We make storage racks for factories and sell them through regional dealers, who also do the servicing. Their customers keep asking for a low robot that drives under a rack, lifts it and carries it to the next station. It must also turn the rack to any heading while the robot itself stays put, or turn underneath while the rack stays put. We expect to sell 300 a year.

A full rack weighs up to 600 kg. Its centre of gravity lies up to 450 mm above its flat underside and up to 80 mm off the middle, in any direction. The underside stands 360 mm above the floor, and four corner legs leave 900 mm clear both ways. In transit the feet must hang at least 30 mm off the floor. Each rack has a code label under its middle, and each parking place has one on the floor. Some racks drip coolant.

The robot works indoors on smooth concrete, with door sills up to 8 mm. It should travel at 1.4 m/s laden and stop from full speed within 2 m. People walk in the same aisles, so it has to meet ISO 3691-4. A stop button must survive a 250 N blow.

One charge must last an eight-hour shift. Our docks charge 48 V batteries. Their contacts sit 85 mm above the floor and push with up to 300 N.

Dealers have hand tools and a small hoist, so please stay under 220 kg. One fitter should be able to change the battery in 15 minutes. If a robot dies under a raised rack, someone must be able to lower the rack and roll the robot out.

We are aiming for a works cost of 12,000 euros, with no more than 30,000 euros spent on tooling for the whole product.

## Design

**What the rack fixes**

The rack's underside at 360 mm caps the height, and its feet must rise 30 mm. I set the deck at 340 mm lowered and give it a 60 mm stroke, so the feet hang nearly 40 mm up. The codes above and below the middle are the harder demand. Both cameras want the centre line, so lift and turntable have to be built around a hole.

For loads I take 600 kg plus 195 kg of robot, 7.8 kN in all. I size stability for a load centre 500 mm above the deck and 100 mm off the middle, a little beyond the brief.

**Keeping the drive wheels loaded**

Two driven wheels on the middle axle let the robot turn on the spot. Over the bumpers its farthest corner is 524 mm from the centre, and the rack's legs begin at 636 mm. Car-like steering could not turn between the legs of a standing rack.

Driven wheels between casters lose grip on an uneven floor. Sprung drive wheels are the usual cure. Laden, though, they need about 3 kN of grip load, and the empty robot weighs only 1.9 kN, so such springs would lift it off its casters. Instead each drive wheel shares a rocker with a rear caster. The pivot is 150 mm behind the wheel and 200 mm ahead of the caster. The rockers take 320/470 of a centred load and the wheels 200/350 of that, or 39%; with the casters trailing and the drives' own weight it comes to about 42%. Either way grip grows with the load.

The two front casters sit on a beam that pivots in the middle, which makes three supports under the chassis. Three supports tip more easily sideways, so a preloaded die spring stands under each beam tip. Each is squeezed from 76 to 60 mm at 108 N/mm, giving 1.7 kN at 225 mm, or 390 N m. That is worth about another 65 mm of sideways offset of the load. The springs yield only when one front caster alone carries about its rated 300 kg.

Each wheel has a 750 W servo on a 15:1 right-angle reducer: 2.39 × 15 × 0.92 = 33 N m, or 440 N at the tread. Starting at 0.5 m/s² takes 400 N plus about 120 N of rolling drag, against 880 N from the pair. At 3000 rpm the 150 mm wheel runs at 1.57 m/s.

**Lifting and turning around a hole**

A scissor lift would fill the centre. With its arms at 15 degrees it would also need 6.4 / tan 15° = 24 kN of push. Four screws leave the middle free. Four motors would have to stay in step and would cost four drives, so one 400 W servo turns a central ring gear of 150 teeth, which turns a 50-tooth gear on each screw. The screws are 20 × 5 ball screws on a 200 mm radius. The motor's 1.27 N m, geared 12.5:1 at 75% efficiency, lifts 15 kN; rack, deck and lift plate weigh 6.4 kN. At full speed the stroke would take 3 s; creeping up to the stop adds a little. With the load 80 mm toward one screw, and in a stop, that screw carries about 3.4 kN against a 15.2 kN rating. Two 25 mm rods in ball bushes take the side loads, and the motor's brake holds the height.

The turntable is a four-point slewing bearing with a 200 mm bore and teeth outside. A second 400 W servo drives it through 25:1 and 6.8:1, which gives 184 N m. A rack a metre square has about 100 kg m² of inertia, so it can gain 1.8 rad/s² less friction. Motor and cameras stay below the deck. Nothing electrical turns, so there is no slip ring.

**Plate, bar and one large forming tool**

An injection mould for a hood this size would overrun the tooling budget by itself. The hood is therefore vacuum-formed ABS, with walls leaning 1 degree so that it leaves the tool. The lower band and rear panel are flat ABS, cut and bent hot. The tyres are TPU, moulded onto turned aluminium hubs.

The base is 8 mm S355, laser cut. By itself it would bend under the screws, so welded walls box the gears in and ribs cross beneath them. Welding pulls the plate, so the seats for the screw housings and the gear pedestal are milled afterwards. Rocker arms are 12 mm S355. The beam is 20 mm, because a caster that meets a sill twists it.

The mass limit settles the upper parts. The 12 mm deck weighs 10 kg in aluminium and 30 kg in steel, and those 20 kg would use up nearly all the margin. The lift plate is milled aluminium for the same reason. Four plugged M10 threads in the deck take lifting eyes for the dealer's hoist.

**Power, stopping and leads**

A 48 V, 36 Ah lithium iron phosphate pack lies at the rear. The servo drives hang on trays along both sides, and the controller and interface board sit on a shelf above the battery. Leads are tied along frame and shelf. Only the turning motor's two leads and one switch lead cross the lift's stroke. The motor's leads hang in loops of 60 and 46 mm radius, at least 7.5 cable diameters.

A safety scanner looks out of a slot in the front, and bumper strips run round both ends. These and two stop buttons trip a safety relay, which ramps the drives down at 1 m/s² and then cuts them and sets the brakes. A knob in the rear panel releases the wheel or lift brakes from its own cells.

A clear pane closes the deck's opening. A skirt hangs from the deck's rim, and a gutter below catches what runs down it, to keep coolant off the electrics.

**Building it and getting back in**

The welded base comes first, then spring units, guide rods, gears, screws and cameras, then the lift drive. Rockers and beam drop in as finished units, followed by lift plate, slewing ring, frame, trays and shelf. Deck and covers close it. For the battery, two screws free the rear panel, two the charging bracket and two the pack, which slides out on runners.

**Against the brief**

- Height under the rack: met, 340 mm against 360.
- Feet off the floor: met on a level floor, 39.5 mm against 30, as the drive halts 0.5 mm short of each stop.
- Between the legs: met, 805 mm wide over the bumpers against 900.
- Turning rack or robot independently: met, endless, the rack only where people are fenced out.
- Payload of 600 kg: met on lift force. Stability with the load off centre is to be tested.
- Speed: met by calculation on dry floors, 1.57 m/s against 1.4. Missed where coolant can drip: there the laden robot is held to 0.5 m/s until a braking test allows more.
- Stopping: the ramp takes 1.57² / 2 = 1.23 m. With reaction time I estimate 1.5 m against 2, to be tested.
- Sills of 8 mm: to be tested. I expect them to need a run-up; from rest I count on only 5 mm, with the load centred. After a halt against a sill it can't climb, the controller backs off and takes a run at it, but only once someone has looked behind the robot and pressed start.
- Shift: 85% of 36 Ah at an estimated 3.7 A gives 8.3 h, a thin margin, to be tested. That is with a new pack; worn to 80% it lasts only 6.6 h. Eight hours would then take about 44 Ah, so a larger pack has to be found.
- Mass: I budgeted 170 kg, but the pieces add up to nearer 195. That is under 220, to be weighed.
- Dock contacts at 85 mm and a push of 300 N: met by calculation, about 15 N/mm² at the foot of the bracket's upright leg, where the aluminium yields at about 240, and 470 N on each of its two M6 screws, which bear over 10 kN.
- Stop button, 250 N: the front one is backed by a 3 mm S355 fork, which sees about 185 N/mm² at its screw hole against a yield of 355, and holds. The rear one relies on a cup bonded into the hood, to be tested.
- Reading both codes and shedding coolant: to be tested. First the pane needs a drain, or a place flush with the deck: it lies 36 mm down with no outlet, so coolant would pool over the upward camera.
- Battery in 15 minutes, and freeing a dead robot: to be tested.
- ISO 3691-4: to be assessed. The limits on carrying a rack, given below, rest on the ordinary controller, and I still have to settle which belong in the safety relay. A rack's legs also come into the scanner's view as the robot turns beneath it; the fields for that are yet to be worked out.
- Works cost and tooling: not costed; parts and tools must be priced for 300 a year before release. The single lift motor, the formed hood and the cut-and-bent covers serve it.

Three weak spots come from my own choices. The scanner does not cover the rear, so reversing and turning on the spot are held to 0.1 m/s. A raised rack's legs stand outside the strips, though, and could strike someone as it reverses or turns. The controller therefore carries a rack forward only, except when backing off a sill, and changes course by turning the robot beneath it. It turns the rack itself only at places entered as fenced off from people. A stop with the load 100 mm toward a front corner needs a friction of about 0.5, which a wet floor won't give. Where coolant can drip, the controller therefore caps laden speed at 0.5 m/s. Even a friction of 0.1 then slows the robot at about 0.2 m/s², which takes 0.5² / 0.4 = 0.63 m, or about 0.7 m with reaction time. A braking test on wet concrete, with that load, has to show how much faster it may go and still stop within 2 m. And with little weight on the front beam its springs stay stiff, so one front caster may hang clear over a dip.

design.py (build123d, millimetres) builds the pieces and their assembly, and ends with product, the parts list, where each made piece names the folder of its shop programs. Its other words: bodies: what moves as one, the first standing still; joins: how the copies of a body hold; joints: a tree, each at 0 in the pose drawn; stops: copies that meet at the end of a range; couples: gears, screws, belts and cables; followers: pushed along until they touch; rolls: how it runs on the floor; springs: their two ends; cables: drawn only; order: each copy with the way it comes from, and how far; show: about six seconds of the product at work; along: threaded on before the wire is fixed; carries: the load of its use; yearly: how many are made in a year; spec: the ratings, loads, sizes and flows of such a product; drives: what moves each axis; tools: tool points with their payload; tolerances: datums, sizes and fits that matter, by piece. Part 1 of 4:

FILE: design.py
"""Under-ride lifting robot for 600 kg: two driven wheels on rockers, a four-screw lift and a turntable."""

import collections
import functools
import math

from build123d import *

# The front looks along -x; the wheel axle lies over x = 0; the deck turns about z.

# ---- Covers
HALF_L, HALF_W = 465, 382
NOSE_R, FLANK_R = 190, 330  # each corner is two arcs of 45 degrees
COS45 = math.sqrt(0.5)
SIDE_X = HALF_L - NOSE_R * (1 - COS45) - FLANK_R * COS45  # the straight side ends here
END_Y = HALF_W - NOSE_R * COS45 - FLANK_R * (1 - COS45)  # the straight end ends here
WALL, GLUE = 4, 0.15
SEAM_Z, SEAM_TOP, SEAM_FLAT, SEAM_GAP = 142, 208, 110, 1
SHOULDER_Z, CREST_Z, HOOD_TOP, SHOULDER_R = 296, 327, 331, 10
CREST_FOOT, CREST_FLAT = 185, 50
HOOD_DRAFT, HOOD_PLUMB_Z = 1, 175  # the wall leans in so that it leaves the forming tool
HOOD_FLAT_R, HOOD_HOLE_R = 350, 345
HOOD_SCREW_X, HOOD_SCREW_Y = 305, 224
HOOD_SCREWS = [(i * HOOD_SCREW_X, j * HOOD_SCREW_Y) for i in (-1, 1) for j in (-1, 1)]
SCREW_SEAT_Z, HOOD_SPIGOT, HOOD_SPIGOT_HOLE, WASHER_T = 318, 9, 12, 1.6
SCREW_CUP_D, SCREW_CUP_BORE, SCREW_CUP_DEEP, SCREW_CUP_SLOPE = 24, 20, 6, 13.5
SLOT_Z, SLOT_H, SLOT_BACK, SLOT_FLAT, SLOT_R = 212, 50, -350, 226, 165
SLOT_SEEN, SLOT_CORNER = 385, 3.5
SCAN_HOLE_X, SCAN_HOLE = -400, 100
LENS_ANGLE, LENS_Z, LENS_H, LENS_W, LENS_LEAN, LENS_R, LENS_CORNER = 57, 153, 48, 104, 11, 54, 3.5
PANEL_X, PANEL_L, PANEL_W, PANEL_H, PANEL_LEDGE, PANEL_SINK = -405, 92, 86, 7.5, 4, 1
PANEL_SLOPE = math.degrees(math.atan2(HOOD_TOP - SHOULDER_Z, HALF_L - 2 - HOOD_FLAT_R))
SCREEN_L, SCREEN_W, DOT_D, DOT_PITCH, DOTS = 74, 68, 5, 8, (9, 8)
ARCH_R, ARCH_Z = 82, 72
COVER_SCREW_X, COVER_SCREW_Z = 188, 68
WINDOW_W, WINDOW_H, WINDOW_Z = 122, 27, 88
BUTTON_ANGLE, BUTTON_Z, CUP_D, CUP_RIM, CUP_DEEP, CUP_WALL, BUTTON_HOLE = 19, 90, 44, 47, 25, 2, 22.3
BUTTON_KEY_W, BUTTON_KEY_TO = 3.2, 12.95  # key notch of IEC 60947-5-1
REAR_BUTTON_Z, HOOD_CUP_HOLE = 255, 44.5
HATCH_Z, HATCH_SCREW_Y, HATCH_SCREW_Z, RELEASE_HOLE = 45, 178, 125, 30  # the rear panel is the battery's hatch
LENS_T, LENS_END_PLAY, LEAD_NOTCH = 3, 0.3, 8
CHARGE_W, CHARGE_H, CHARGE_DEEP, CHARGE_NOSE, CHARGE_Z, CHARGE_GAP = 120, 40, 20, 5, 85, 1.5
ANGLE_W, ANGLE_H, ANGLE_T, ANGLE_L, ANGLE_HOLE_X, ANGLE_HOLE_Y, CHARGE_TAP = 30, 60, 5, 216, 16, 97, 14  # the charge block's bracket
BUMPER_Z, BUMPER_H, BUMPER_T = 20, 24, 16
RAIL_H, RAIL_T, RAIL_R, RAIL_PLAY = 22, 4, 1, 0.5  # flat bar with round edges, flush with the bumper's top

# ---- Deck
DECK_TOP, DECK_D, DECK_BORE, DECK_T = 340, 680, 220, 12
PADS, PAD_T, PAD_GAP, PAD_SCREW_R, PAD_NOTCH = 12, 4, 3, (226, 315), 14
DECK_Z = DECK_TOP - PAD_T - DECK_T
DECK_SCREW_R, DECK_HOLE_R, DECK_HOLE_D, DECK_HOLE_ANGLE = 153, 190, 26, 60
INNER_SCREW_R, INNER_NOTCH, INNER_TAP = 123, 12, 13
SPACER_D, SPACER_BORE, SPACER_LIP = 328, 212, 2
EYE_THREAD, EYE_PLUG, SKIRT_T, SKIRT_H, PANE_T, PANE_LEDGE, PANE_SEAT = 10, (12, 16, 2), 2, 58, 3, 6, 1
GUTTER_R, GUTTER_W, GUTTER_H, GUTTER_T, GUTTER_OPEN, GUTTER_SCREW_R = 338, 32, 12, 1.5, 40, 330

# ---- Wheels
WHEEL_D, WHEEL_W, WHEEL_Y, HUB_D = 150, 50, 345, 124
AXLE_Z = WHEEL_D / 2
HUB_RIB, HUB_RIB_W, TYRE_KEYS, TYRE_KEY_D, TYRE_KEY_DEEP = 135, 38, 12, 8, 7  # rib and holes key the tyre
HUB_DISH, HUB_WEB, HUB_PILOT, HUB_SCREW_R, HUB_HOLLOW, HUB_STEP = 14, 12, 22, 22, 104, (96, 88)

# ---- Chassis
BASE_Z, BASE_T, SPOT_FACE = 27, 8, 1
FLOOR = BASE_Z + BASE_T
FACED = FLOOR - SPOT_FACE  # pedestal and screw housings stand on seats that are milled after welding
BAY_X, BAY_Y, MOTOR_BAY_X, MOTOR_BAY_Y, CASTER_HOLE = 72, 215, -255, 306, 142
RIB_AT, RIB_T, RIB_H, SNIPE = 91, 8, 25, 6
# Walls box the lift's gears in, and keep the screws upright to about 1 in 2000 under the full load. Their inner faces:
BOX_FRONT, BOX_REAR, BOX_Y, BOX_T, BOX_H, REAR_WALL_T, REAR_WALL_H = -236, 247, 208, 5, 56, 6, 78
WING_H, WING_TIP_H, SIDE_WING_X, REAR_WING_Y = 48, 24, -298, 345  # the walls run on to the beam's springs and past the rockers' outer seats
NOSE_RIB_Y, NOSE_RIB_L, NOSE_RIB_T, NOSE_RIB_H, GEAR_COVER_T, GEAR_COVER_BORE = 51, 150, 6, 36, 1.5, 150
TUBE_R, TAPPING_HOLE = 3, 3.8
TUBE, TUBE_WALL, FRAME_Y, FRAME_TOP, BOSS_ARM_L = 20, 2, 262, 260, 40
FOOT_T, FOOT_HOLES = 6, [(22, -20), (22, 20)]
SHEET, SHEET_R, TRAY_T, TRAY_R, GUARD_T = 3, 3, 4, 5, 1.5
TRAY_Y, TRAY_Z, TRAY_H, TRAY_END, TRAY_SCREW_Z = FRAME_Y + TUBE / 2, 168, 90, 266, (180, FRAME_TOP - TUBE / 2)
GROMMET_X, GROMMET_Z, GROMMET_HOLE = -278, 222, 24
GUARD_Z, GUARD_L, GUARD_W, GUARD_SCREW_X, GUARD_SCREW_Z, GUARD_LIP_Z = 165, 170, 102.5, 74, 178, SEAM_TOP + 14
TROUGH_L, TROUGH_W, TROUGH_TIES = 500, 86, (40, 110, 160, 205)
CLIP_BAND, CLIP_X, MOTOR_CLIP_Y, ENCODER_CLIP_Y, ZERO_CLIP, TIE_SLOT = 1.2, 240, 70, 53, (258, 76), (10, 4)
SHELF_X, SHELF_LEG, SHELF_L, SHELF_Z, SHELF_SCREW_X, SHELF_TIE_Y = 250, (270, 315), 180, 219, (280, 305), (65, 135, 225)
MAST_X, MAST_TOP, MAST_FOOT_X, MAST_SCREW_Y = -433, 160, -408, 60
BRACKET_T, BRACKET_R, BRACKET_W, BRACKET_FOOT, BRACKET_HOLE, FRONT_BRACKET_Y = 5, 6, 24, 35, 26, 110
FORK_W, FORK_SLOT, FORK_ABOVE = 56, 32, 10
BUSH_D, BUSH_FLANGE, BUSH_RECESS, BUSH_SEAT = 14, 18, 10.5, 2

# ---- Rockers and front beam
# With 600 kg centred 500 above the raised deck the drive wheels carry 42% of the weight. The stop at 1 m/s2 needs a friction of 0.25; with the load 100 forward 0.35, and 100 aside 0.43.
# It travels with the load's centre within 100 of the deck's axis. At rest all wheels stay down to 270 forward and sideways, and to 185 backward; beyond that the chassis leans on the rockers' stop pins.
# Sills, laden: 5 high from rest with the load centred (friction 0.55) and otherwise at 0.2 m/s; 10 high at 0.3 m/s.
PLATE = 12  # rocker arms, caster plates, lift plate and motor plate
BEAM_T, BEAM_TOP = 20, 77  # a caster that meets a sill twists the beam
TAIL_TOP = 87  # a rocker's tail rises beside the caster's plate, where the caster bends and twists it
ARM_Y, TAIL_Y, PIVOT_X, PIVOT_Y, PIVOT_Z, BEAM_X = 302, 246, 150, 280, 85, -320
PIN_D, BOSS_D, BOSS_BORE, BOSS_L, BUSH_L, BUSH_LIP, END_PLAY = 25, 45, 28, 76, 21.5, 1.5, 0.1
BOSS_HOLE = BOSS_D + 0.2
STOP_D, STOP_L, STOP_ABOVE, STOP_HOLE, LINK_RIM, LINK_TOP = 16, 120, 45, 20, 35, 67
ROCK = math.degrees((STOP_HOLE - STOP_D) / 2 / STOP_ABOVE)
SEAT_T, SEAT_W, SEAT_FOOT, SEAT_FOOT_H, SEAT_SCREW, SEAT_TOP, SEAT_TAP_X, SEAT_TAP = 20, 44, 90, 16, 34, 70, 13, 13
SEAT_AT = BOSS_L / 2 + BUSH_LIP + END_PLAY
POST_X, FOOT_Z = (-HOOD_SCREW_X, PIVOT_X), (FLOOR, PIVOT_Z + SEAT_TOP)  # the frame stands on the base in front, and on the rockers' inner seats behind
CASTER_H, CASTER_WHEEL, CASTER_TRAIL, CASTER_PLATE, CASTER_TOP_T, CASTER_HOLES = 110, 80, 22, 94, 6, 72
REAR_CASTER, FRONT_CASTER_Y = (350, 230), 130
CASTERS = [(REAR_CASTER[0], -REAR_CASTER[1]), REAR_CASTER, (BEAM_X, -FRONT_CASTER_Y), (BEAM_X, FRONT_CASTER_Y)]
GEARBOX, GEARBOX_DEEP, GEARBOX_PILOT, GEARBOX_SCREW_R, OUTPUT_D = 96, 84, 68, 42, 60
TRAVEL_MOTOR, TRAVEL_MOTOR_AT, TRAVEL_MOTOR_L, TRAVEL_RATIO = 80, 83, 162, 15
# A captive ISO 10243 die spring under each tip of the beam, preloaded to 1.7 kN, holds it level up to 390 N m; it gives only when one caster alone bears its rated 300 kg.
SPRING_Y, SPRING_D, SPRING_BORE, SPRING_FREE, SPRING_L, SPRING_RATE, PLUNGE = 225, 40, 20, 76, 60, 108, 11
PLUNGER_H, PLUNGER_T, PLUNGER_LAND, PLUNGER_CROWN, PLUNGER_TAP, SPRING_SPIGOT = 23, 6, 12, 1.5, 16, 25
SHOULDER_D, SHOULDER_L, SHOULDER_HEAD, SHOULDER_NECK, SHOULDER_THREAD = 10, 50, (16, 7), (6.25, 2.8), (8, 13)  # ISO 7379; pairs are diameter and length
PLUNGER_TOP, SPRING_PILOT = CASTER_H + PLATE, SPRING_BORE - 0.5
SPRING_Z, PLUNGER_Z = PLUNGER_TOP - PLUNGER_T - SPRING_L, PLUNGER_TOP - PLUNGER_H

# ---- Lift
STROKE, LEAD, LIFT_Z = 60, 5, 250
LIFT_MODULE, RING_TEETH, SCREW_TEETH, LIFT_PINION_TEETH, BACKLASH = 2, 150, 50, 40, 0.1
SCREW_R = LIFT_MODULE * (RING_TEETH + SCREW_TEETH) / 2
SCREW_ANGLES = (45, 135, 225, 315)
LIFT_PINION_X = LIFT_MODULE * (RING_TEETH + LIFT_PINION_TEETH) / 2
GEAR_Z, GEAR_W, RING_W, GEAR_WINDOW_D, RING_WINDOW_D, RING_WINDOW_R = 67, 16, 18, 18, 40, 117
RING_BEARING, RING_BEARING_D, RING_BEARING_W = 150, 176, 13
PEDESTAL_D, PEDESTAL_BORE, PEDESTAL_SPIGOT, PEDESTAL_SCREW_R, CAP_T, CAP_BORE = 158, 104, 116, 65, 5, 96
CAP_TOP = GEAR_Z + RING_BEARING_W + CAP_T
HOUSING_FLANGE, HOUSING_FLANGE_T, HOUSING_D, HOUSING_SPIGOT, HOUSING_MOUTH, HOUSING_SCREW_R = 70, 9, 44, 46, 39, 29
JOURNAL, THRUST_D, THRUST_W, THRUST_Z, LOCK_NUT_D, LOCK_NUT_H = 15, 35, 15.9, 44, 28, 7.5
GEAR_SPACER_L = GEAR_Z - THRUST_Z - THRUST_W
LOCK_NUT_Z = THRUST_Z - GEAR_SPACER_L - LOCK_NUT_H
SCREW_D, SCREW_TOP, NUT_D, NUT_L, NUT_FLANGE, NUT_FLANGE_T, NUT_FLAT, NUT_SCREW_R = 20, 319, 36, 51, 58, 10, 44, 23.5
NUT_HOLE_ANGLES, NUT_SLOT_ARC = (45, 90, 135, 225, 270, 315), 90
GUIDE_Y, GUIDE_D, GUIDE_Z, POST_SOCKET = 192, 25, 58, 40
GUIDE_CAP_D, GUIDE_CAP_T, CAP_POCKET, STOP_LEDGE = 32, 8, 34, 3  # the cap stops the lift on this ledge of the plate
BALL_BUSH_D, BALL_BUSH_L, BALL_BUSH_FLANGE, BALL_BUSH_FLANGE_T, BALL_BUSH_SCREW_R = 40, 112, 62, 8, 25.5
BALL_BUSH_PILOT, BUSH_BOSS_H, BUSH_BOSS_BORE, BUSH_BOSS_TAP, SLEW_TAP, SLEW_TAP_DRILL = 8, 10, 9, 15, 16, 6.8
BODY_H, BODY_W, BODY_ARM_W, BODY_FILLET, NUT_POCKET = 27, 284, 68, 10, 60  # the lift plate's deep body keeps the nuts square to the screws
BUSH_Z, SCREW_HOLE, GUIDE_HOLE = LIFT_Z - BUSH_BOSS_H, SCREW_D + 4, GUIDE_D + 2
GUIDE_STOP_Z, GUIDE_TOP = BUSH_Z + BALL_BUSH_PILOT - BALL_BUSH_L, LIFT_Z + STOP_LEDGE + STROKE
SERVO, SERVO_AT, SERVO_L = 60, 65, 140
# A reducer's output: flange, pilot and its height, screw circle's radius and thread; the shaft's collar and shoulder, diameter, length and thread; the key, its seat and length
Output = collections.namedtuple("Output", "flange pilot pilot_h screw_r thread collar shoulder d length tap key seat key_l")
LIFT_OUT, TURN_OUT = Output(62, 50, 3, 35, 5, 20, 5, 14, 30, 5, 5, 3, 25), Output(90, 80, 10, 50, 6, 35, 12, 22, 36, 8, 6, 3.5, 32)
GEAR_KEY_L, SHAFT_TAP = 12, 19
LIFT_RATIO, LIFT_DROP, LIFT_FLANGE_Z = 10, 68, 103
PILLAR_D, PILLAR_X, PILLAR_Y, COVER_PILLAR_X, COVER_PILLAR_Y, END_WASHER_T = 16, 40, 70, 218, 190, 2.5
DRIVE_PILLAR_D, PILLAR_SPIGOT, PILLAR_SPIGOT_L, PILLAR_SEAT, PILLAR_TAP = 20, 12, 3, 3.5, 14  # H7 seats in base and motor plate hold the pinion's centre distance within 0.1
LIFT_BORE, FLAG_X, FLAG_Y, FLAG_SCREWS, FLAG_Z = 186, -97, -232, (-162, -178), 172
LIMIT_Z, LIMIT_L, SENSOR_L, SENSOR_GAP, SENSOR_HOLE, ZERO_R = (182, 226), 55, 75, 2, 12.4, 225
BRIDGE_HALF, BRIDGE_TOP, BRIDGE_FOOT, BRIDGE_SCREW, BRIDGE_W = 40, 160, 75, 65, 44

# ---- Turntable
TURN_MODULE, SLEW_TEETH, TURN_PINION_TEETH, TURN_RATIO, TURN_DROP, TURN_HEADING = 2.5, 136, 20, 25, 95, 95
TURN_PINION_X = -TURN_MODULE * (SLEW_TEETH + TURN_PINION_TEETH) / 2
SLEW_Z, SLEW_H, SLEW_STEP, SLEW_BORE, SLEW_RACE, SLEW_SCREW_R, SLEW_SINK = LIFT_Z + PLATE, 30, 4, 200, 262, 114, 11
SLEW_TOP = SLEW_Z + SLEW_STEP + SLEW_H
DOWEL_D, DOWEL_L, DIAMOND_D, DIAMOND_LAND, DIAMOND_W = 8, 20, 11.95, 1.5, 9.6  # a round and a diamond pin locate the ring; their spacing may be off by 0.3
TURN_PINION_W, TURN_WASHER_T = 33, 3
PINION_GUARD_X, PINION_GUARD_L, PINION_GUARD_H, PINION_GUARD_HALF, PINION_GUARD_SCREW = -200, 56, 51, 34, 47
FLAP_HALF, FLAP_RUN, FLAP_GAP = 31, 1, 3
LEAD_BRACKET_X, LEAD_BRACKET_Y, LEAD_BRACKET_W, LEAD_BRACKET_SCREWS = -246, -77, 50, (-224, -204)
# The turning motor's leads hang in two nested loops, from clips on the lift table's bracket to clips on the chassis' stand
LOOP_Y, LOOP_Z, LOOP_R, LOOP_LEADS, TURN_CLIP_Z, STAND_SCREW_Z = -130, 138, (60, 46), (8, 6), (170, 188), (62, 82)
STAND_Y, STAND_T = 2 * LOOP_Y - LEAD_BRACKET_Y, BOX_FRONT - BOX_T - LEAD_BRACKET_X
ZERO_LOOP_X, ZERO_LOOP_Z, ZERO_LOOP_TOP = 233, 160, 205  # the zero switch's lead hangs in a loop behind the lift's reducer

# ---- Electrics. A unit: length, width, height, and its plugs on top as (x, y, diameter, height, heading of an angled one)
EAR, EAR_T = 12, 3
BATTERY_X, BATTERY, BATTERY_FOOT_Y, BATTERY_SCREW_X, TONGUE_L = 343.5, (175, 300, 160), 135, 443, 10
RUNNER_X, RUNNER_L, RUNNER_W, RUNNER_H, BATTERY_GUIDE_H, BATTERY_PLAY, FLARE = 356, 196, 30, 10, 30, 1, (28, 10)
BATTERY_Z = FLOOR + RUNNER_H
RELAY_PLUGS = ("right coil", "front edge", "front stop", "scanner", "right drives", "rear edge", "release", "left drives", "left coil", "rear stop", "supply")
CONTROLLER_PLUGS = ("battery", "router", "bus", "down", "up", "supply", "display", "depth", "scanner")
UNITS = {
    "Servo drive": (120, 84, 34, {"power a": (-38, -26, 22, 24, 180), "power b": (38, -26, 22, 24, 0), "stop a": (-46, 4, 12, 20, 180), "stop b": (46, 4, 12, 20, 0),
                                  "bus a": (-46, 26, 12, 20, 180), "bus b": (46, 26, 12, 20, 0), "motor": (-12, 20, 20, 42, 270), "encoder": (13, 20, 14, 22, 270)}),
    "Contactor": (50, 76, 34, {"a": (-12, -26, 22, 24, 180), "b": (12, -26, 22, 24, 0), "coil": (0, -6, 10, 20)}),
    "Safety relay": (80, 84, 34, {what: (27 - 18 * (k % 4), 18 * (k // 4) - 6, 11, 20) for k, what in enumerate(RELAY_PLUGS)}),
    "Converter": (80, 84, 34, {"in": (20, 0, 14, 22), "out": (20, 22, 14, 22)}),
    "Controller": (110, 140, 38, {what: (-42, 15 * k - 60, 12, 19, 180) for k, what in enumerate(CONTROLLER_PLUGS)}),
    "Router": (100, 56, 26, {"net": (38, 0, 12, 19, 0)}),
    "Fuse box": (80, 56, 34, {"in": (20, 0, 22, 24, 0), "left": (-22, 14, 20, 23, 180), "right": (-22, -14, 20, 23, 180), "aux": (2, 19, 12, 20, 90)}),
    "Brake release": (70, 60, 44, {"out": (-20, 0, 12, 20, 180)}),
    "Speaker": (44, 44, 18, {"in": (14, 14, 8, 12, 0)}),
}
DRIVE_X, CONTACTOR_X, SIDE_UNIT_X, UNIT_Z = (-185, -10), 103, 212, 212
SHELF_UNITS, HANGING_UNITS = {"Controller-1": (330, -35), "Router-1": (340, -140)}, {"Fuse box-1": (350, -195), "Brake release-1": (380, 195)}
KNOB_D, KNOB_NECK, KNOB_BLADE, KNOB_ASIDE, KNOB_DROP = 24, 48, 14, 17, 30
BOARD_AT, BOARD_L, BOARD_W, BOARD_T, BOARD_INSET, STANDOFF_H = (340, 95), 130, 100, 1.6, 5, 10
BOARD_PLUGS = {"right lamp": (-56, 36), "start": (-56, 24), "speaker": (-56, 12), "zero": (-56, 0), "low": (-56, -12), "high": (-56, -24), "left lamp": (-56, -36), "relay": (52, 30), "supply": (52, 10), "controller": (52, -10), "bus": (52, -30)}
SIGNAL_PLUG_H, POWER_PLUG_H = 10, 17  # JST XH and VH, mated
SPEAKER_Z, SCANNER_BASE, SCANNER_BASE_H, SCANNER_D, SCANNER_H = 128, 80, 48, 40, 86
DEPTH_CAMERA, DEPTH_GLASS, CODE_CAMERA = (120, 25, 27), (106, 19), (42, 42, 30)

SHAFT_GROOVE, BORE_GROOVE = (23.9, 1.3), (37, 1.6)  # diameter and width, DIN 471 and DIN 472
PIN_PRESS, BEARING_PRESS = 0.03, 0.03  # taken off the hole; the thin gear bearing takes only a light push
EDGE_BREAK = 0.4  # on cut edges that a hand can meet
CLEAR = {3: 3.4, 4: 4.5, 5: 5.5, 6: 6.6, 8: 9, 10: 11}
PITCH = {3: 0.5, 4: 0.7, 5: 0.8, 6: 1, 8: 1.25, 10: 1.5}
LOW = (Align.CENTER, Align.CENTER, Align.MIN)
HIGH = (Align.CENTER, Align.CENTER, Align.MAX)


def polar(r, angle):
    return r * math.cos(math.radians(angle)), r * math.sin(math.radians(angle))


def ring_of(r, count, start=0, about=(0, 0)):
    return [(about[0] + x, about[1] + y) for x, y in (polar(r, start + 360 * k / count) for k in range(count))]


def grid_of(x, y, about=(0, 0)):
    return [(about[0] + i * x, about[1] + j * y) for i in (-1, 1) for j in (-1, 1)]


def drill(points, d, z=0, depth=None, plane=Plane.XY):
    """Holes from the height z downward, or right through."""
    with Locations(*[plane.location * Pos(x, y, z) for x, y in points]):
        if depth:
            Cylinder(d / 2, depth, align=HIGH, mode=Mode.SUBTRACT)
        else:
            Hole(d / 2)


def countersink(points, thread, z, plane=Plane.XY):
    """Clearance holes with the seat of an ISO 10642 head."""
    with Locations(*[plane.location * Pos(x, y, z) for x, y in points]):
        CounterSinkHole(CLEAR[thread] / 2, 1.12 * thread + 0.1, counter_sink_angle=90)


def bore(points, d, z, depth, lead=0.5):
    """Fitting bores with a lead-in at the top."""
    with Locations(*[(x, y, z) for x, y in points]):
        Cylinder(d / 2, depth, align=HIGH, mode=Mode.SUBTRACT)
        Cone(d / 2, d / 2 + lead, lead, align=HIGH, mode=Mode.SUBTRACT)


def turned(*corners):
    """Half section of a turned piece from (diameter, z) or (diameter, z, chamfer)."""
    with BuildSketch(mode=Mode.PRIVATE) as section:
        Polygon(*[(c[0] / 2, c[1]) for c in corners], align=None)
        for d, z, size in (c for c in corners if len(c) > 2):
            chamfer(section.vertices().sort_by_distance((d / 2, z, 0))[0], size)
    return Plane.XZ * section.sketch


def bent(points, thickness=SHEET, radius=SHEET_R):
    """Section of a bent sheet along its middle line."""
    with BuildSketch(mode=Mode.PRIVATE) as section:
        with BuildLine():
            FilletPolyline(*points, radius=radius + thickness / 2)
        trace(line_width=thickness)
    return section.sketch


def both_ways(half):
    """A row of points on +x, and back again on -x."""
    return [*half, *[(-x, y) for x, y in half[::-1]]]


def rounded(points, radius):
    with BuildSketch(mode=Mode.PRIVATE) as shape:
        Polygon(*points, align=None)
        fillet(shape.vertices(), radius)
    return shape.sketch


def gear_outline(module, teeth):
    """Involute teeth of 20 degrees, one of them on +x."""
    pitch = module * teeth / 2
    base, tip, root = pitch * math.cos(math.radians(20)), pitch + module, pitch - 1.25 * module
    involute = lambda r: math.degrees(math.tan(a := math.acos(min(base / r, 1))) - a)
    half = lambda r: 90 / teeth - math.degrees(BACKLASH / 2 / pitch) + involute(pitch) - involute(r)
    start, edges = max(base, root), []
    for k in range(teeth):
        at = 360 * k / teeth
        for way in (-1, 1):
            edges.append(Edge.make_three_point_arc(*[polar(r, at + way * half(r)) for r in (start, pitch, tip)]))
            if start > root:
                edges.append(Edge.make_line(*[polar(r, at + way * half(start)) for r in (root, start)]))
        edges.append(Edge.make_three_point_arc(*[polar(tip, at + way * half(tip)) for way in (-1, 0, 1)]))
        edges.append(Edge.make_three_point_arc(*[polar(root, at + a) for a in (half(start), 180 / teeth, 360 / teeth - half(start))]))
    return Face(Wire(edges))


def keyway_of(d, out):
    """Width of a hub's DIN 6885 keyway for the key of that output, and how far it reaches from the axis."""
    return out.key + 0.02, d / 2 + out.key - out.seat + 0.3


def keyed_bore(d, width, reach):
    """Bore with a keyway on +x."""
    with BuildSketch(mode=Mode.PRIVATE) as hole:
        Circle(d / 2)
        Rectangle(reach, width, align=(Align.MIN, Align.CENTER))
    return hole.sketch


def tie_slots(points, angle=0):
    """A pair of slots for a cable tie at each point; the cables run that many degrees from x."""
    with BuildSketch(mode=Mode.PRIVATE) as slots:
        with Locations(*[Location(p, angle) for p in points]):
            with GridLocations(0, 3 * TIE_SLOT[1], 1, 2):
                SlotOverall(*TIE_SLOT)
    return slots.sketch


# ================================================================ Covers
@functools.cache
def outline(out=0.0):
    """The robot's plan, grown by out."""
    end, side = (HALF_L + out, END_Y), (SIDE_X, HALF_W + out)
    corner = (HALF_L - NOSE_R + (NOSE_R + out) * COS45, END_Y + (NOSE_R + out) * COS45)
    with BuildSketch(mode=Mode.PRIVATE) as plan:
        with BuildLine():
            Line((end[0], 0), end)
            RadiusArc(end, corner, -(NOSE_R + out))
            RadiusArc(corner, side, -(FLANK_R + out))
            Line(side, (0, side[1]))
            mirror(about=Plane.YZ)
            mirror(about=Plane.XZ)
        make_face()
    return plan.sketch


def corner_plane(angle, z, sx, sy):
    """Touches the covers where they face that many degrees away from the long axis; x runs level, y up, z outward."""
    (cx, cy), r = ((HALF_L - NOSE_R, END_Y), NOSE_R) if angle <= 45 else ((SIDE_X, HALF_W - FLANK_R), FLANK_R)
    nx, ny = polar(1, angle)
    return Plane((sx * (cx + r * nx), sy * (cy + r * ny), z), x_dir=(-sy * ny, sx * nx, 0), z_dir=(sx * nx, sy * ny, 0))


def rim(share):
    """Point and outward normal of the plan at that share of the way round."""
    runs = [END_Y, NOSE_R * math.pi / 4, FLANK_R * math.pi / 4, SIDE_X]
    quarter, part = divmod(4 * share, 1)
    way = (1 - part if quarter % 2 else part) * sum(runs)
    nose = min(max(way - runs[0], 0), runs[1]) / NOSE_R
    flank = min(max(way - sum(runs[:2]), 0), runs[2]) / FLANK_R
    sx, sy = -1 if quarter in (1, 2) else 1, -1 if quarter > 1 else 1
    at = corner_plane(math.degrees(nose + flank), 0, sx, sy)
    straight = Vector(-sx * max(way - sum(runs[:3]), 0), sy * min(way - runs[0], 0))
    return at.origin + straight, at.z_dir


def hood_section(share, inset, foot, eased=0):
    """Foot, five points of the rounded shoulder, and the edge of the flat top."""
    point, normal = rim(share)
    t = min(max((CREST_FOOT - abs(point.X)) / (CREST_FOOT - CREST_FLAT), 0), 1)
    z = SHOULDER_Z + (CREST_Z - SHOULDER_Z) * t * t * (3 - 2 * t)
    up = (Vector(0, 0, 1) - normal * math.tan(math.radians(HOOD_DRAFT))).normalized()
    wall = lambda height: point + Vector(0, 0, HOOD_PLUMB_Z) + up * ((height - HOOD_PLUMB_Z) / up.Z)
    top = point.normalized() * HOOD_FLAT_R + Vector(0, 0, HOOD_TOP)
    rise = top - wall(z)
    half_turn = (math.radians(90 - HOOD_DRAFT) - math.atan2(rise.Z, -rise.dot(normal))) / 2
    climb = 6 * t * (1 - t) * (CREST_Z - SHOULDER_Z) / (CREST_FOOT - CREST_FLAT)
    corner = wall(z) - normal * inset - up * (inset * (math.tan(half_turn) + math.hypot(1, climb) - 1))
    top -= Vector(0, 0, inset) + point.normalized() * (inset * math.tan(math.atan2(rise.Z, math.hypot(rise.X, rise.Y)) / 2))
    leg, w = (SHOULDER_R - inset + eased) * math.tan(half_turn), math.cos(half_turn)
    a, b = corner - up * leg, corner + (top - corner).normalized() * leg
    shoulder = [((1 - u) ** 2 * a + 2 * u * (1 - u) * w * corner + u * u * b) / ((1 - u) ** 2 + 2 * u * (1 - u) * w + u * u) for u in (0, 0.25, 0.5, 0.75, 1)]
    return [wall(foot) - normal * inset, *shoulder, top]


@functools.cache
def hood_body(inset, foot, eased=0, count=120):
    """The solid under the hood's skin, or inset below it; eased adds to the radius of its shoulder."""
    sections = [hood_section(k / count, inset, foot, eased) for k in range(count)]
    n = count // 4
    quarter = lambda ring, k: Edge.make_spline([ring[(k + i) % count] for i in range(n + 1)], [(ring[(i + 1) % count] - ring[i - 1]) / 2 for i in (k, k + n)], parameters=list(range(n + 1)), scale=False)
    rings = [Wire([quarter(ring, k) for k in range(0, count, n)]) for ring in zip(*sections)]
    skins = [Shell.make_loft(rings[:2], ruled=True), Shell.make_loft(rings[1:6]), Shell.make_loft(rings[5:], ruled=True)]
    return Solid(Shell([Face(rings[0]), *(face for skin in skins for face in skin.faces()), Face(rings[-1])]))


def seam_profile(drop):
    """Side view of all that lies under the seam between hood and band."""
    foot = SEAM_FLAT + SEAM_TOP - SEAM_Z
    half = [(SEAM_FLAT, SEAM_TOP - drop), (foot, SEAM_Z - drop), (HALF_L + 20, SEAM_Z - drop), (HALF_L + 20, 0)]
    with BuildSketch(mode=Mode.PRIVATE) as view:
        Polygon(*[(-x, z) for x, z in half], *half[::-1], align=None)
    return view.sketch


def lens_shape(side, out=0.0):
    """The wedge of a corner lamp, or its opening; the point looks forward."""
    w, h = LENS_W / 2 + (LENS_END_PLAY if out else 0), LENS_H / 2
    reach = math.sqrt(LENS_R**2 - (LENS_R - LENS_H * 0.8) ** 2)
    with BuildSketch(mode=Mode.PRIVATE) as wedge:
        with BuildLine():
            knee = (-w + 4, -h + LENS_H * 0.2)
            Polyline(knee, (-w, -h), (w - LENS_LEAN, -h), (w, h), (knee[0] + reach, h))
            RadiusArc((knee[0] + reach, h), knee, -LENS_R)
        make_face()
        fillet([v for v in wedge.vertices() if v.Y < 1 - h or v.X > w - 1], LENS_CORNER)
        if out:
            offset(amount=out)
        if side > 0:
            mirror(about=Plane.YZ, mode=Mode.REPLACE)
    return wedge.sketch


def lens_plane(side):
    return corner_plane(LENS_ANGLE, LENS_Z + LENS_H / 2, -1, side)


def panel_plane():
    """The display's seat in the sloping front of the hood."""
    z = HOOD_TOP + (PANEL_X + HOOD_FLAT_R) * math.tan(math.radians(PANEL_SLOPE)) - PANEL_SINK
    c, s = polar(1, PANEL_SLOPE)
    return Plane((PANEL_X, 0, z), x_dir=(c, 0, s), z_dir=(-s, 0, c))


def slot_plan(back):
    """Plan of the room behind the slot's back wall, taken that much behind the wall's face."""
    with BuildSketch(mode=Mode.PRIVATE) as plan:
        with Locations((SLOT_BACK + SLOT_R, 0)):
            SlotCenterToCenter(2 * SLOT_FLAT, 2 * (SLOT_R - back), rotation=90)
    return plan.sketch


def slot_reach(side):
    """How far from the lamp's middle, across its plane, the slot ends."""
    return (Vector(SLOT_BACK + SLOT_R, side * SLOT_FLAT) - lens_plane(side).origin).dot(lens_plane(side).x_dir)


def slot_opening(side):
    """Half of the slot's opening in the hood, seen square to the lamp of that side."""
    with BuildSketch(mode=Mode.PRIVATE) as opening:
        with Locations((slot_reach(side) - side * (GLUE - SLOT_SEEN / 2), SLOT_Z + SLOT_H / 2 - lens_plane(side).origin.Z)):
            RectangleRounded(SLOT_SEEN, SLOT_H, SLOT_CORNER)
    return opening.sketch


def panel_shape(inset):
    with BuildSketch(mode=Mode.PRIVATE) as shape:
        RectangleRounded(PANEL_L - 2 * inset, PANEL_W - 2 * inset, 3.5)
    return shape.sketch


def hood_lean(z):
    return (HOOD_PLUMB_Z - z) * math.tan(math.radians(HOOD_DRAFT))


def make_hood():
    with BuildPart() as hood:
        add(hood_body(0, SEAM_Z - 5))
        add(hood_body(WALL, SEAM_Z - 10), mode=Mode.SUBTRACT)
        extrude(Plane.XZ * seam_profile(0), HALF_W + 10, both=True, mode=Mode.SUBTRACT)
        extrude(rear_wedge(0), SEAM_TOP, mode=Mode.SUBTRACT)  # notch for the rear panel
        for plane in button_planes()[2:]:
            drill([(0, 0)], HOOD_CUP_HOLE, 1, 12, plane)
        drill([(0, 0)], 2 * HOOD_HOLE_R, HOOD_TOP + 1, 10)
        drill(HOOD_SCREWS, SCREW_CUP_D + 2 * GLUE, HOOD_TOP, 20)
        for side in (-1, 1):
            extrude(lens_plane(side).offset(5) * slot_opening(side), 330, dir=-lens_plane(side).z_dir, mode=Mode.SUBTRACT)
            extrude(lens_plane(side).offset(5) * lens_shape(side, GLUE), 25, dir=-lens_plane(side).z_dir, mode=Mode.SUBTRACT)
        extrude(panel_plane() * panel_shape(-GLUE), 5, mode=Mode.SUBTRACT)
        extrude(panel_plane() * panel_shape(PANEL_LEDGE), -10, mode=Mode.SUBTRACT)
    return hood.part


def screw_cup_rim():
    return Plane((0, 0, SCREW_CUP_DEEP)).rotated((0, SCREW_CUP_SLOPE, 0))


def make_screw_cup(sloped=True):
    """Bonded into the hood, flush with its slope; a hood screw lies in it."""
    top = SCREW_CUP_DEEP + 4
    with BuildPart() as cup:
        revolve(turned((HOOD_SPIGOT_HOLE, -WALL), (SCREW_CUP_D, -WALL, 0.5), (SCREW_CUP_D, top), (SCREW_CUP_BORE, top), (SCREW_CUP_BORE, 0), (HOOD_SPIGOT_HOLE, 0)), Axis.Z)
        if sloped:
            split(bisect_by=screw_cup_rim(), keep=Keep.BOTTOM)
    return cup.part


def slot_plate(z, hole):
    """Floor or roof of the scanner slot, bonded to the inside of the hood; it lifts past the deck with it."""
    with BuildPart() as plate:
        with BuildSketch():
            add(outline(hood_lean(z + WALL) - WALL - GLUE))
            add(slot_plan(WALL), mode=Mode.SUBTRACT)
            with Locations((SLOT_BACK + SLOT_R - polar(SLOT_R, LENS_ANGLE)[0] - 5, 0)):
                Rectangle(HALF_L, 2 * HALF_W, align=(Align.MAX, Align.CENTER), mode=Mode.INTERSECT)
            if hole:
                with Locations((SCAN_HOLE_X, 0)):
                    RectangleRounded(SCAN_HOLE, SCAN_HOLE, 4, mode=Mode.SUBTRACT)
        extrude(amount=WALL)
    return plate.part


def make_slot_floor():
    return slot_plate(SLOT_Z - WALL, True)


def make_slot_roof():
    return slot_plate(SLOT_Z + SLOT_H, False)


def make_slot_wall():
    height = SLOT_H - 2 * GLUE
    with BuildPart() as wall:
        with BuildSketch():
            add(slot_plan(0))
            add(slot_plan(WALL), mode=Mode.SUBTRACT)
            reach = polar(2 * SLOT_R, LENS_ANGLE)
            half = [(SLOT_BACK + SLOT_R, SLOT_FLAT), (SLOT_BACK + SLOT_R - reach[0], SLOT_FLAT + reach[1]), (-HALF_L, SLOT_FLAT + reach[1])]
            Polygon(*half, *[(x, -y) for x, y in half[::-1]], align=None, mode=Mode.INTERSECT)
        extrude(amount=height)
        fillet([e for e in wall.edges() if abs(e.length - WALL) < 0.01], SLOT_CORNER)
    return wall.part


def lens(side):
    with BuildPart() as glass:
        with BuildSketch(Plane.XZ):
            with Locations((0, -FLANK_R)):
                Circle(FLANK_R)
                Circle(FLANK_R - LENS_T, mode=Mode.SUBTRACT)
        extrude(amount=LENS_H, both=True)
        extrude(lens_shape(side), 20, both=True, mode=Mode.INTERSECT)
    return glass.part


def make_left_lens():
    return lens(-1)


def make_right_lens():
    return lens(1)


def make_bezel():
    with BuildPart() as bezel:
        extrude(panel_shape(0), PANEL_H)
        chamfer(bezel.edges().group_by(Axis.Z)[-1], 1)
        with BuildSketch():
            RectangleRounded(SCREEN_L, SCREEN_W, 3.5)
        extrude(amount=PANEL_H, mode=Mode.SUBTRACT)
        with BuildSketch():  # the display's frame lies in here
            RectangleRounded(SCREEN_L + 7, SCREEN_W + 7, 3.5)
        extrude(amount=PANEL_H - 2.5, mode=Mode.SUBTRACT)
    return bezel.part


def cover_screw_planes():
    """Two on each side of the band, then two on the rear panel."""
    side, rear = 90 - math.degrees(math.asin((COVER_SCREW_X - SIDE_X) / FLANK_R)), math.degrees(math.asin((HATCH_SCREW_Y - END_Y) / NOSE_R))
    return [corner_plane(side, COVER_SCREW_Z, sx, sy) for sx, sy in grid_of(1, 1)] + [corner_plane(rear, HATCH_SCREW_Z, 1, sy) for sy in (-1, 1)]


def button_planes():
    """Front stop and start in the band, key switch and rear stop in the hood."""
    front, rear = ([corner_plane(BUTTON_ANGLE, z, sx, sy) for sy in (-1, 1)] for sx, z in ((-1, BUTTON_Z), (1, REAR_BUTTON_Z)))
    return front + [plane.offset(hood_lean(REAR_BUTTON_Z - CUP_RIM / 2)) for plane in rear]


def wall_plan(z):
    with BuildSketch(Plane.XY.offset(z), mode=Mode.PRIVATE) as plan:
        add(outline())
        add(outline(-WALL), mode=Mode.SUBTRACT)
    return plan.sketch


def end_opening(x, z, width, height):
    with BuildSketch(Plane.YZ.offset(x), mode=Mode.PRIVATE) as opening:
        with Locations((0, z)):
            RectangleRounded(width, height, 2)
    return opening.sketch


def rear_wedge(out):
    """All that lies behind the two upright seams of the band, which stand where the rear corners change their radius."""
    x, y = HALF_L - NOSE_R - out * COS45, END_Y + out * COS45
    with BuildSketch(mode=Mode.PRIVATE) as wedge:
        Polygon((x, -y), (x + 300, -y - 300), (x + 300, y + 300), (x, y), align=None)
    return wedge.sketch


def make_band():
    with BuildPart() as band:
        extrude(wall_plan(FLOOR), SEAM_TOP)
        extrude(Plane.XZ * seam_profile(SEAM_GAP), HALF_W + 10, both=True, mode=Mode.INTERSECT)
        extrude(rear_wedge(0), SEAM_TOP, mode=Mode.SUBTRACT)
        with BuildSketch(Plane.XZ):  # wheel arches
            with Locations((0, ARCH_Z)):
                Circle(ARCH_R)
                Rectangle(2 * ARCH_R, ARCH_Z, align=(Align.CENTER, Align.MAX))
        extrude(amount=HALF_W + 10, both=True, mode=Mode.SUBTRACT)
        for z, width, height in ((WINDOW_Z, WINDOW_W, WINDOW_H), (FLOOR, LEAD_NOTCH, 22)):
            extrude(end_opening(-HALF_L, z, width, height), 10, both=True, mode=Mode.SUBTRACT)
        for plane in button_planes()[:2]:
            drill([(0, 0)], CUP_D + 0.6, 1, 12, plane)
        for plane in cover_screw_planes()[:4]:
            drill([(0, 0)], BUSH_D + 0.4, 1, 12, plane)
    return band.part


def make_window_frame():
    with BuildPart() as frame:  # bonded flush into the band, round the depth camera's glass
        with BuildSketch():
            RectangleRounded(WINDOW_W - 2 * GLUE, WINDOW_H - 2 * GLUE, 5)
            RectangleRounded(*DEPTH_GLASS, 2, mode=Mode.SUBTRACT)
        extrude(amount=WALL)
    return frame.part


def make_rear_panel():
    knob = corner_plane(math.degrees(math.asin((HANGING_UNITS["Brake release-1"][1] - KNOB_ASIDE - END_Y) / NOSE_R)), SHELF_Z - TRAY_T - KNOB_DROP, 1, 1)
    with BuildPart() as panel:  # two screws free it, and it comes straight back over bumper, charge block and knob
        extrude(wall_plan(HATCH_Z), SEAM_TOP - SEAM_GAP - HATCH_Z)
        extrude(rear_wedge(-SEAM_GAP), SEAM_TOP, mode=Mode.INTERSECT)
        extrude(end_opening(HALF_L, CHARGE_Z, CHARGE_W + 2 * CHARGE_GAP, CHARGE_H + 2 * CHARGE_GAP), 10, both=True, mode=Mode.SUBTRACT)
        drill([(0, 0)], RELEASE_HOLE, 1, 12, knob)
        for plane in cover_screw_planes()[4:]:
            drill([(0, 0)], BUSH_D + 0.4, 1, 12, plane)
    return panel.part


def make_button_cup():
    bottom = -CUP_DEEP - CUP_WALL
    with BuildPart() as cup:  # 22.3 panel hole of IEC 60947-5-1
        revolve(turned((BUTTON_HOLE, bottom), (CUP_D, bottom, 0.5), (CUP_D, 0), (CUP_RIM, 0), (CUP_RIM, 1.5, 0.5), (CUP_D - 2 * CUP_WALL, 1.5, 0.5), (CUP_D - 2 * CUP_WALL, -CUP_DEEP), (BUTTON_HOLE, -CUP_DEEP)), Axis.Z)
        extrude(keyed_bore(BUTTON_HOLE, BUTTON_KEY_W, BUTTON_KEY_TO), bottom, mode=Mode.SUBTRACT)
    return cup.part


def make_cover_bush():
    with BuildPart() as bush:
        revolve(turned((CLEAR[5], -WALL), (BUSH_D, -WALL, 0.4), (BUSH_D, 0), (BUSH_FLANGE, 0), (BUSH_FLANGE, 1.2, 0.4), (BUSH_RECESS, 1.2), (BUSH_RECESS, -BUSH_SEAT), (CLEAR[5], -BUSH_SEAT)), Axis.Z)
    return bush.part


def make_bumper_rail():
    with BuildPart() as rail:  # two of them, one turned over, carry each strip; its lead goes in between their ends
        extrude(outline(RAIL_PLAY + RAIL_T), RAIL_H / 2, both=True)
        extrude(outline(RAIL_PLAY), RAIL_H / 2, both=True, mode=Mode.SUBTRACT)
        fillet(rail.edges().filter_by(Plane.XY), RAIL_R)
        with Locations((-ARCH_R, -LEAD_NOTCH / 2)):
            Box(HALF_L, 2 * HALF_W, 2 * RAIL_H, align=(Align.MAX, Align.MAX, Align.CENTER), mode=Mode.INTERSECT)
    return rail.part


def make_bumper():
    with BuildPart() as strip:
        extrude(outline(RAIL_PLAY + RAIL_T + BUMPER_T), BUMPER_H)
        fillet(strip.edges().group_by(Axis.Z)[-1], 11)
        fillet(strip.edges().group_by(Axis.Z)[0], 6)
        extrude(outline(RAIL_PLAY + RAIL_T + GLUE), BUMPER_H, mode=Mode.SUBTRACT)
        with Locations((-ARCH_R, 0, 0)):
            Box(2 * HALF_L, 3 * HALF_W, 100, align=(Align.MAX, Align.CENTER, Align.CENTER), mode=Mode.INTERSECT)
    return strip.part


# ================================================================ Deck
def pad_screws(k=0):
    return [polar(r, 360 / PADS * (k + 0.5)) for r in PAD_SCREW_R]


DECK_SCREWS, INNER_SCREWS, EYES = ring_of(DECK_SCREW_R, PADS), ring_of(INNER_SCREW_R, PADS), ring_of(DECK_HOLE_R, 4, DECK_HOLE_ANGLE)


def make_deck():
    with BuildPart() as deck:
        with BuildSketch():
            Circle(DECK_D / 2)
            Circle(DECK_BORE / 2, mode=Mode.SUBTRACT)
        extrude(amount=DECK_T)
        chamfer(deck.edges().group_by(Axis.Z)[-1], EDGE_BREAK)
        countersink(DECK_SCREWS, 6, DECK_T)
        countersink(INNER_SCREWS, 5, DECK_T)
        drill(EYES, EYE_THREAD)  # plugged threads for DIN 580 lifting eyes, whose collars seat in the pads' large holes
        drill([p for k in range(PADS) for p in pad_screws(k)], 4)
        drill([(ZERO_R, 0)], 6)  # the zero mark's screw
    return deck.part


def make_deck_skirt():
    with BuildPart() as skirt:  # over the whole stroke it leaves only a gap of 5 to the hood, which takes no finger
        with BuildSketch():
            Circle(DECK_D / 2)
            Circle(DECK_D / 2 - SKIRT_T, mode=Mode.SUBTRACT)
        extrude(amount=SKIRT_H)
    return skirt.part


def deck_pad(notched):
    """One twelfth of the facing; notched: the angle of the edge that passes one of the four large holes."""
    with BuildPart() as pad:
        with BuildSketch():
            Polygon((0, 0), (DECK_D, 0), polar(DECK_D, 360 / PADS), align=None)
            Circle(DECK_D / 2 - 1, mode=Mode.INTERSECT)
            Circle(DECK_BORE / 2, mode=Mode.SUBTRACT)
            for angle in (0, 360 / PADS):
                Rectangle(2 * DECK_D, PAD_GAP, rotation=angle, mode=Mode.SUBTRACT)
                with Locations(polar(DECK_SCREW_R, angle)):
                    Circle(PAD_NOTCH / 2, mode=Mode.SUBTRACT)
                with Locations(polar(INNER_SCREW_R, angle)):
                    Circle(INNER_NOTCH / 2, mode=Mode.SUBTRACT)
                if angle == notched:
                    with Locations(polar(DECK_HOLE_R, angle)):
                        Circle(DECK_HOLE_D / 2, mode=Mode.SUBTRACT)
        extrude(amount=PAD_T)
        countersink(pad_screws(), 4, PAD_T)
    return pad.part


def make_plain_pad():
    return deck_pad(None)


def make_leading_pad():
    return deck_pad(0)


def make_trailing_pad():
    return deck_pad(360 / PADS)


def make_spacer_ring():
    h, collar, spigot, ledge = DECK_Z - SLEW_TOP, DECK_BORE - 0.4, SLEW_RACE - 0.1, SPACER_BORE - 2 * PANE_LEDGE
    with BuildPart() as ring:
        revolve(turned((ledge, -SPACER_LIP, 0.5), (spigot, -SPACER_LIP, 0.5), (spigot, 0), (SPACER_D, 0, 0.5), (SPACER_D, h, 0.5), (collar, h), (collar, h + SPACER_LIP, 0.5), (SPACER_BORE, h + SPACER_LIP, 0.5),
                       (SPACER_BORE, PANE_SEAT), (ledge, PANE_SEAT)), Axis.Z)
        drill(DECK_SCREWS, CLEAR[6])
        drill(INNER_SCREWS, 5, h, INNER_TAP)
    return ring.part


def make_deck_pane():
    with BuildPart() as pane:  # shuts the deck's opening over the upward camera and the gears
        with BuildSketch():
            Circle(SPACER_BORE / 2 - 0.3)
        extrude(amount=PANE_T)
    return pane.part


GUTTER_SECTION = both_ways([(GUTTER_W / 2, 0), (GUTTER_W / 2, GUTTER_H), (GUTTER_W / 2 - GUTTER_T, GUTTER_H), (GUTTER_W / 2 - GUTTER_T, GUTTER_T)][::-1])
GUTTER_SCREW_X = math.sqrt(GUTTER_SCREW_R**2 - FRAME_Y**2)
GUTTER_SCREWS = grid_of(GUTTER_SCREW_X, FRAME_Y)


def make_gutter():
    with BuildPart() as gutter:  # catches what runs down the skirt, and leads it past the electrics to the front casters' holes
        with BuildSketch(Plane.XZ.rotated((0, 0, GUTTER_OPEN / 2 - 180))):
            Polygon(*[(GUTTER_R + r, z) for r, z in GUTTER_SECTION], align=None)
        revolve(axis=Axis.Z, revolution_arc=360 - GUTTER_OPEN)
        drill(GUTTER_SCREWS, 5.5)
    return gutter.part

# ================================================================ Chassis and frame
def pivot_planes():
    """Left rocker, right rocker, front beam: z runs outward along the pin, y up."""
    return [*(Plane((PIVOT_X, s * PIVOT_Y, PIVOT_Z), x_dir=(-s, 0, 0), z_dir=(0, s, 0)) for s in (-1, 1)), Plane((BEAM_X, 0, PIVOT_Z), x_dir=(0, -1, 0), z_dir=(-1, 0, 0))]


def in_plan(points):
    return [(p.X, p.Y) for p in points]


def foot_places():
    return [Pos(POST_X[0], s * FRAME_Y, FOOT_Z[0]) for s in (-1, 1)]


def rear_foot_places():
    return [Location((POST_X[1], s * FRAME_Y, FOOT_Z[1]), 90 - 90 * s) for s in (-1, 1)]


def behind(plane, depth):
    """On the base, that far behind a place on the band; x points inward."""
    at = plane.origin - plane.z_dir * depth
    return Plane((at.X, at.Y, FLOOR), x_dir=-plane.z_dir, z_dir=(0, 0, 1)).location


def bracket_places():
    """Behind each cover screw, then two more that only back the front of the band."""
    front = [Plane((-HALF_L, y, COVER_SCREW_Z), z_dir=(-1, 0, 0)) for y in (-FRONT_BRACKET_Y, FRONT_BRACKET_Y)]
    return [behind(p, WALL + (0.4 if p.origin.Z > COVER_SCREW_Z else 0.2)) for p in cover_screw_planes() + front]


def fork_places():
    return [behind(p, CUP_DEEP + CUP_WALL) for p in button_planes()[:2]]


SCREWS_AT = [polar(SCREW_R, a) for a in SCREW_ANGLES]
GUIDES_AT = [(0, -GUIDE_Y), (0, GUIDE_Y)]
SEAT_SCREWS = in_plan(p.from_local_coords((x, 0, z)) for p in pivot_planes() for x, z in grid_of(SEAT_SCREW, SEAT_AT + SEAT_T / 2))
HOUSING_HOLES, RING_WINDOWS = ring_of(HOUSING_SCREW_R, 4, 45), ring_of(RING_WINDOW_R, 12)
HOUSING_SCREWS = [(x + dx, y + dy) for x, y in SCREWS_AT for dx, dy in HOUSING_HOLES]
PEDESTAL_SCREWS = ring_of(PEDESTAL_SCREW_R, 4, 45)
PILLARS, COVER_PILLARS = grid_of(PILLAR_X, PILLAR_Y, (LIFT_PINION_X, 0)), grid_of(COVER_PILLAR_X, COVER_PILLAR_Y)
FOOT_SCREWS = in_plan((place * Pos(*hole)).position for place in foot_places() for hole in FOOT_HOLES)
BRACKET_SCREWS, FORK_SCREWS = (in_plan((place * Pos(BRACKET_HOLE, 0)).position for place in places) for places in (bracket_places(), fork_places()))
MAST_SCREWS = [(MAST_FOOT_X, s * MAST_SCREW_Y) for s in (-1, 1)]
BATTERY_SCREWS = [(BATTERY_SCREW_X, s * BATTERY_FOOT_Y) for s in (-1, 1)]
SPRINGS_AT = [(BEAM_X, s * SPRING_Y) for s in (-1, 1)]
ANGLE_X = HALF_L - CHARGE_NOSE - CHARGE_DEEP - ANGLE_T
ANGLE_SCREWS = [(ANGLE_X + ANGLE_HOLE_X, s * ANGLE_HOLE_Y) for s in (-1, 1)]
BASE_M6 = HOUSING_SCREWS + PEDESTAL_SCREWS + COVER_PILLARS + FOOT_SCREWS + BRACKET_SCREWS + FORK_SCREWS + MAST_SCREWS + ANGLE_SCREWS
BASE_SEATS = [([(0, 0)], PEDESTAL_D + 2, PEDESTAL_SPIGOT), (SCREWS_AT, HOUSING_FLANGE + 2, HOUSING_SPIGOT)]
UNDERSIDE = Plane.XY.rotated((180, 0, 0))


def make_base():
    with BuildPart() as base:
        with BuildSketch():
            add(outline(RAIL_PLAY))
            bay = [(BAY_X, BAY_Y), (BAY_X, HALF_W + 20), (-BAY_X, HALF_W + 20), (-BAY_X, MOTOR_BAY_Y), (MOTOR_BAY_X, MOTOR_BAY_Y), (MOTOR_BAY_X, BAY_Y)]
            add([rounded(bay, 6), rounded([(x, -y) for x, y in bay[::-1]], 6)], mode=Mode.SUBTRACT)
            with Locations(*CASTERS):
                Circle(CASTER_HOLE / 2, mode=Mode.SUBTRACT)
        extrude(amount=BASE_T)
        for points, seat, spigot in BASE_SEATS:
            drill(points, seat, BASE_T, SPOT_FACE)
            bore(points, spigot, BASE_T - SPOT_FACE, BASE_T)
        bore(PILLARS, PILLAR_SPIGOT, BASE_T, PILLAR_SEAT)
        bore(SPRINGS_AT, SPRING_SPIGOT - PIN_PRESS, BASE_T, BASE_T)
        drill(SEAT_SCREWS, 8)
        drill(BASE_M6, 6)
        chamfer(base.edges().group_by(Axis.Z)[0], EDGE_BREAK)
        countersink(PILLARS, 6, 0, UNDERSIDE)
        countersink(GUIDES_AT, 10, 0, UNDERSIDE)
    return base.part


def strip_shape(start, end, height):
    """Side view of a rib or wall; its lower corners clear the welds of the walls that it meets."""
    with BuildSketch(mode=Mode.PRIVATE) as shape:
        Polygon((start + SNIPE, 0), (end - SNIPE, 0), (end, SNIPE), (end, height), (start, height), (start, SNIPE), align=None)
    return shape.sketch


def rib(start, end, slot_y):
    with BuildPart() as strip:
        with BuildSketch():
            add(strip_shape(start, end, RIB_H))
            with Locations((-RIB_AT, slot_y), (RIB_AT, slot_y)):  # the ribs cross in these slots
                Rectangle(RIB_T + 0.3, RIB_H + 0.4, mode=Mode.SUBTRACT)
        extrude(amount=RIB_T)
    return strip.part


def make_long_rib():
    return rib(BOX_FRONT, BOX_REAR, 0)


def make_cross_rib():
    return rib(-BOX_Y, BOX_Y, RIB_H)


def make_side_wall():
    front = BOX_FRONT - BOX_T
    with BuildPart() as wall:
        with BuildSketch():
            Polygon((SIDE_WING_X, 0), (BOX_REAR - SNIPE, 0), (BOX_REAR, SNIPE), (BOX_REAR, BOX_H), (front, BOX_H), (SIDE_WING_X, WING_TIP_H), align=None)
        extrude(amount=BOX_T)
    return wall.part


STAND_SCREWS = [(STAND_Y, z) for z in STAND_SCREW_Z]
FRONT_WALL_HOLES = [(y, z - FLOOR) for y, z in STAND_SCREWS]


def make_front_wall():
    with BuildPart() as wall:
        extrude(strip_shape(-BOX_Y, BOX_Y, BOX_H), BOX_T)
        drill(FRONT_WALL_HOLES, 5)
    return wall.part


def make_rear_wall():
    side = BOX_Y + 2 * BOX_T
    with BuildPart() as wall:
        with BuildSketch():
            Polygon(*both_ways([(REAR_WING_Y, 0), (REAR_WING_Y, WING_TIP_H), (side, WING_H), (side, REAR_WALL_H)]), align=None)
            with Locations(*[(y, RUNNER_H + SHEET + 0.5) for x, y in BATTERY_SCREWS]):  # these hold the battery's tongues down
                Rectangle(RUNNER_W + 4 * BATTERY_PLAY, REAR_WALL_T + 1, align=(Align.CENTER, Align.MAX), mode=Mode.SUBTRACT)
            with Locations((0, REAR_WALL_H - 10)):  # for cable ties
                with GridLocations(BOX_Y / 2, 0, 4, 1):
                    Circle(3.5, mode=Mode.SUBTRACT)
        extrude(amount=REAR_WALL_T)
    return wall.part


def make_nose_rib():
    with BuildPart() as strip:  # carries the front beam's seats to the front wall
        with BuildSketch():
            Polygon((-NOSE_RIB_L, 0), (-SNIPE, 0), (0, SNIPE), (0, NOSE_RIB_H), (NOSE_RIB_H - NOSE_RIB_L, NOSE_RIB_H), (-NOSE_RIB_L, NOSE_RIB_H / 2), align=None)
        extrude(amount=NOSE_RIB_T)
    return strip.part


POST_SOCKET_H, POST_SOCKET_Y = GUIDE_STOP_Z - FLOOR, BOX_Y - POST_SOCKET / 2 - GUIDE_Y


def make_post_socket():
    with BuildPart() as socket:  # welded to base and side wall, then faced and bored H7 with the base's seats; the ball bush comes down on it
        with Locations((0, POST_SOCKET_Y)):
            Box(POST_SOCKET, POST_SOCKET, POST_SOCKET_H, align=LOW)
        bore([(0, 0)], GUIDE_D, POST_SOCKET_H, GUIDE_STOP_Z - GUIDE_Z)
        drill([(0, 0)], CLEAR[10])
    return socket.part


GEAR_COVER_TIES = [(-200, 95), (-100, 95), (0, 95), (100, 95), (200, 95), (100, 58), (88, 12)]


def make_gear_cover():
    front, rear, half = BOX_FRONT - BOX_T, BOX_REAR - 1, BOX_Y + BOX_T
    with BuildPart() as cover:  # lies on the walls; the leads that cross the lift's bay are tied to it
        with BuildSketch():
            add(rounded([(front, -half), (rear, -half), (rear, half), (front, half)], 5))
            Circle(GEAR_COVER_BORE / 2, mode=Mode.SUBTRACT)
            with Locations(*SCREWS_AT):
                Circle(NUT_FLANGE / 2 + 1, mode=Mode.SUBTRACT)
            with Locations((0, -BOX_Y), (0, BOX_Y)):
                RectangleRounded(POST_SOCKET + 2, 2 * POST_SOCKET + 2, 1, mode=Mode.SUBTRACT)
            with Locations((LIFT_PINION_X + PILLAR_X, 0)):
                RectangleRounded(4 * PILLAR_X + 22, 2 * PILLAR_Y + 22, 10, mode=Mode.SUBTRACT)
            add(tie_slots(GEAR_COVER_TIES), mode=Mode.SUBTRACT)
        extrude(amount=GEAR_COVER_T)
        drill(COVER_PILLARS, CLEAR[6])
    return cover.part


RUNNER_HOLES = [(BATTERY_SCREW_X - RUNNER_X, 0)]


def make_battery_runner():
    with BuildPart() as runner:  # the battery slides out backward on these, over the bumper
        with BuildSketch():
            RectangleRounded(RUNNER_L, RUNNER_W, 4)
        extrude(amount=RUNNER_H)
        drill(RUNNER_HOLES, 6)
    return runner.part


BATTERY_GUIDE_LINE = [(-RUNNER_L / 2, 0), (RUNNER_L / 2 - FLARE[0], 0), (RUNNER_L / 2, FLARE[1])]


def make_battery_guide():
    with BuildPart() as guide:  # its flared end leads the battery in
        extrude(bent(BATTERY_GUIDE_LINE), BATTERY_GUIDE_H / 2, both=True)
    return guide.part
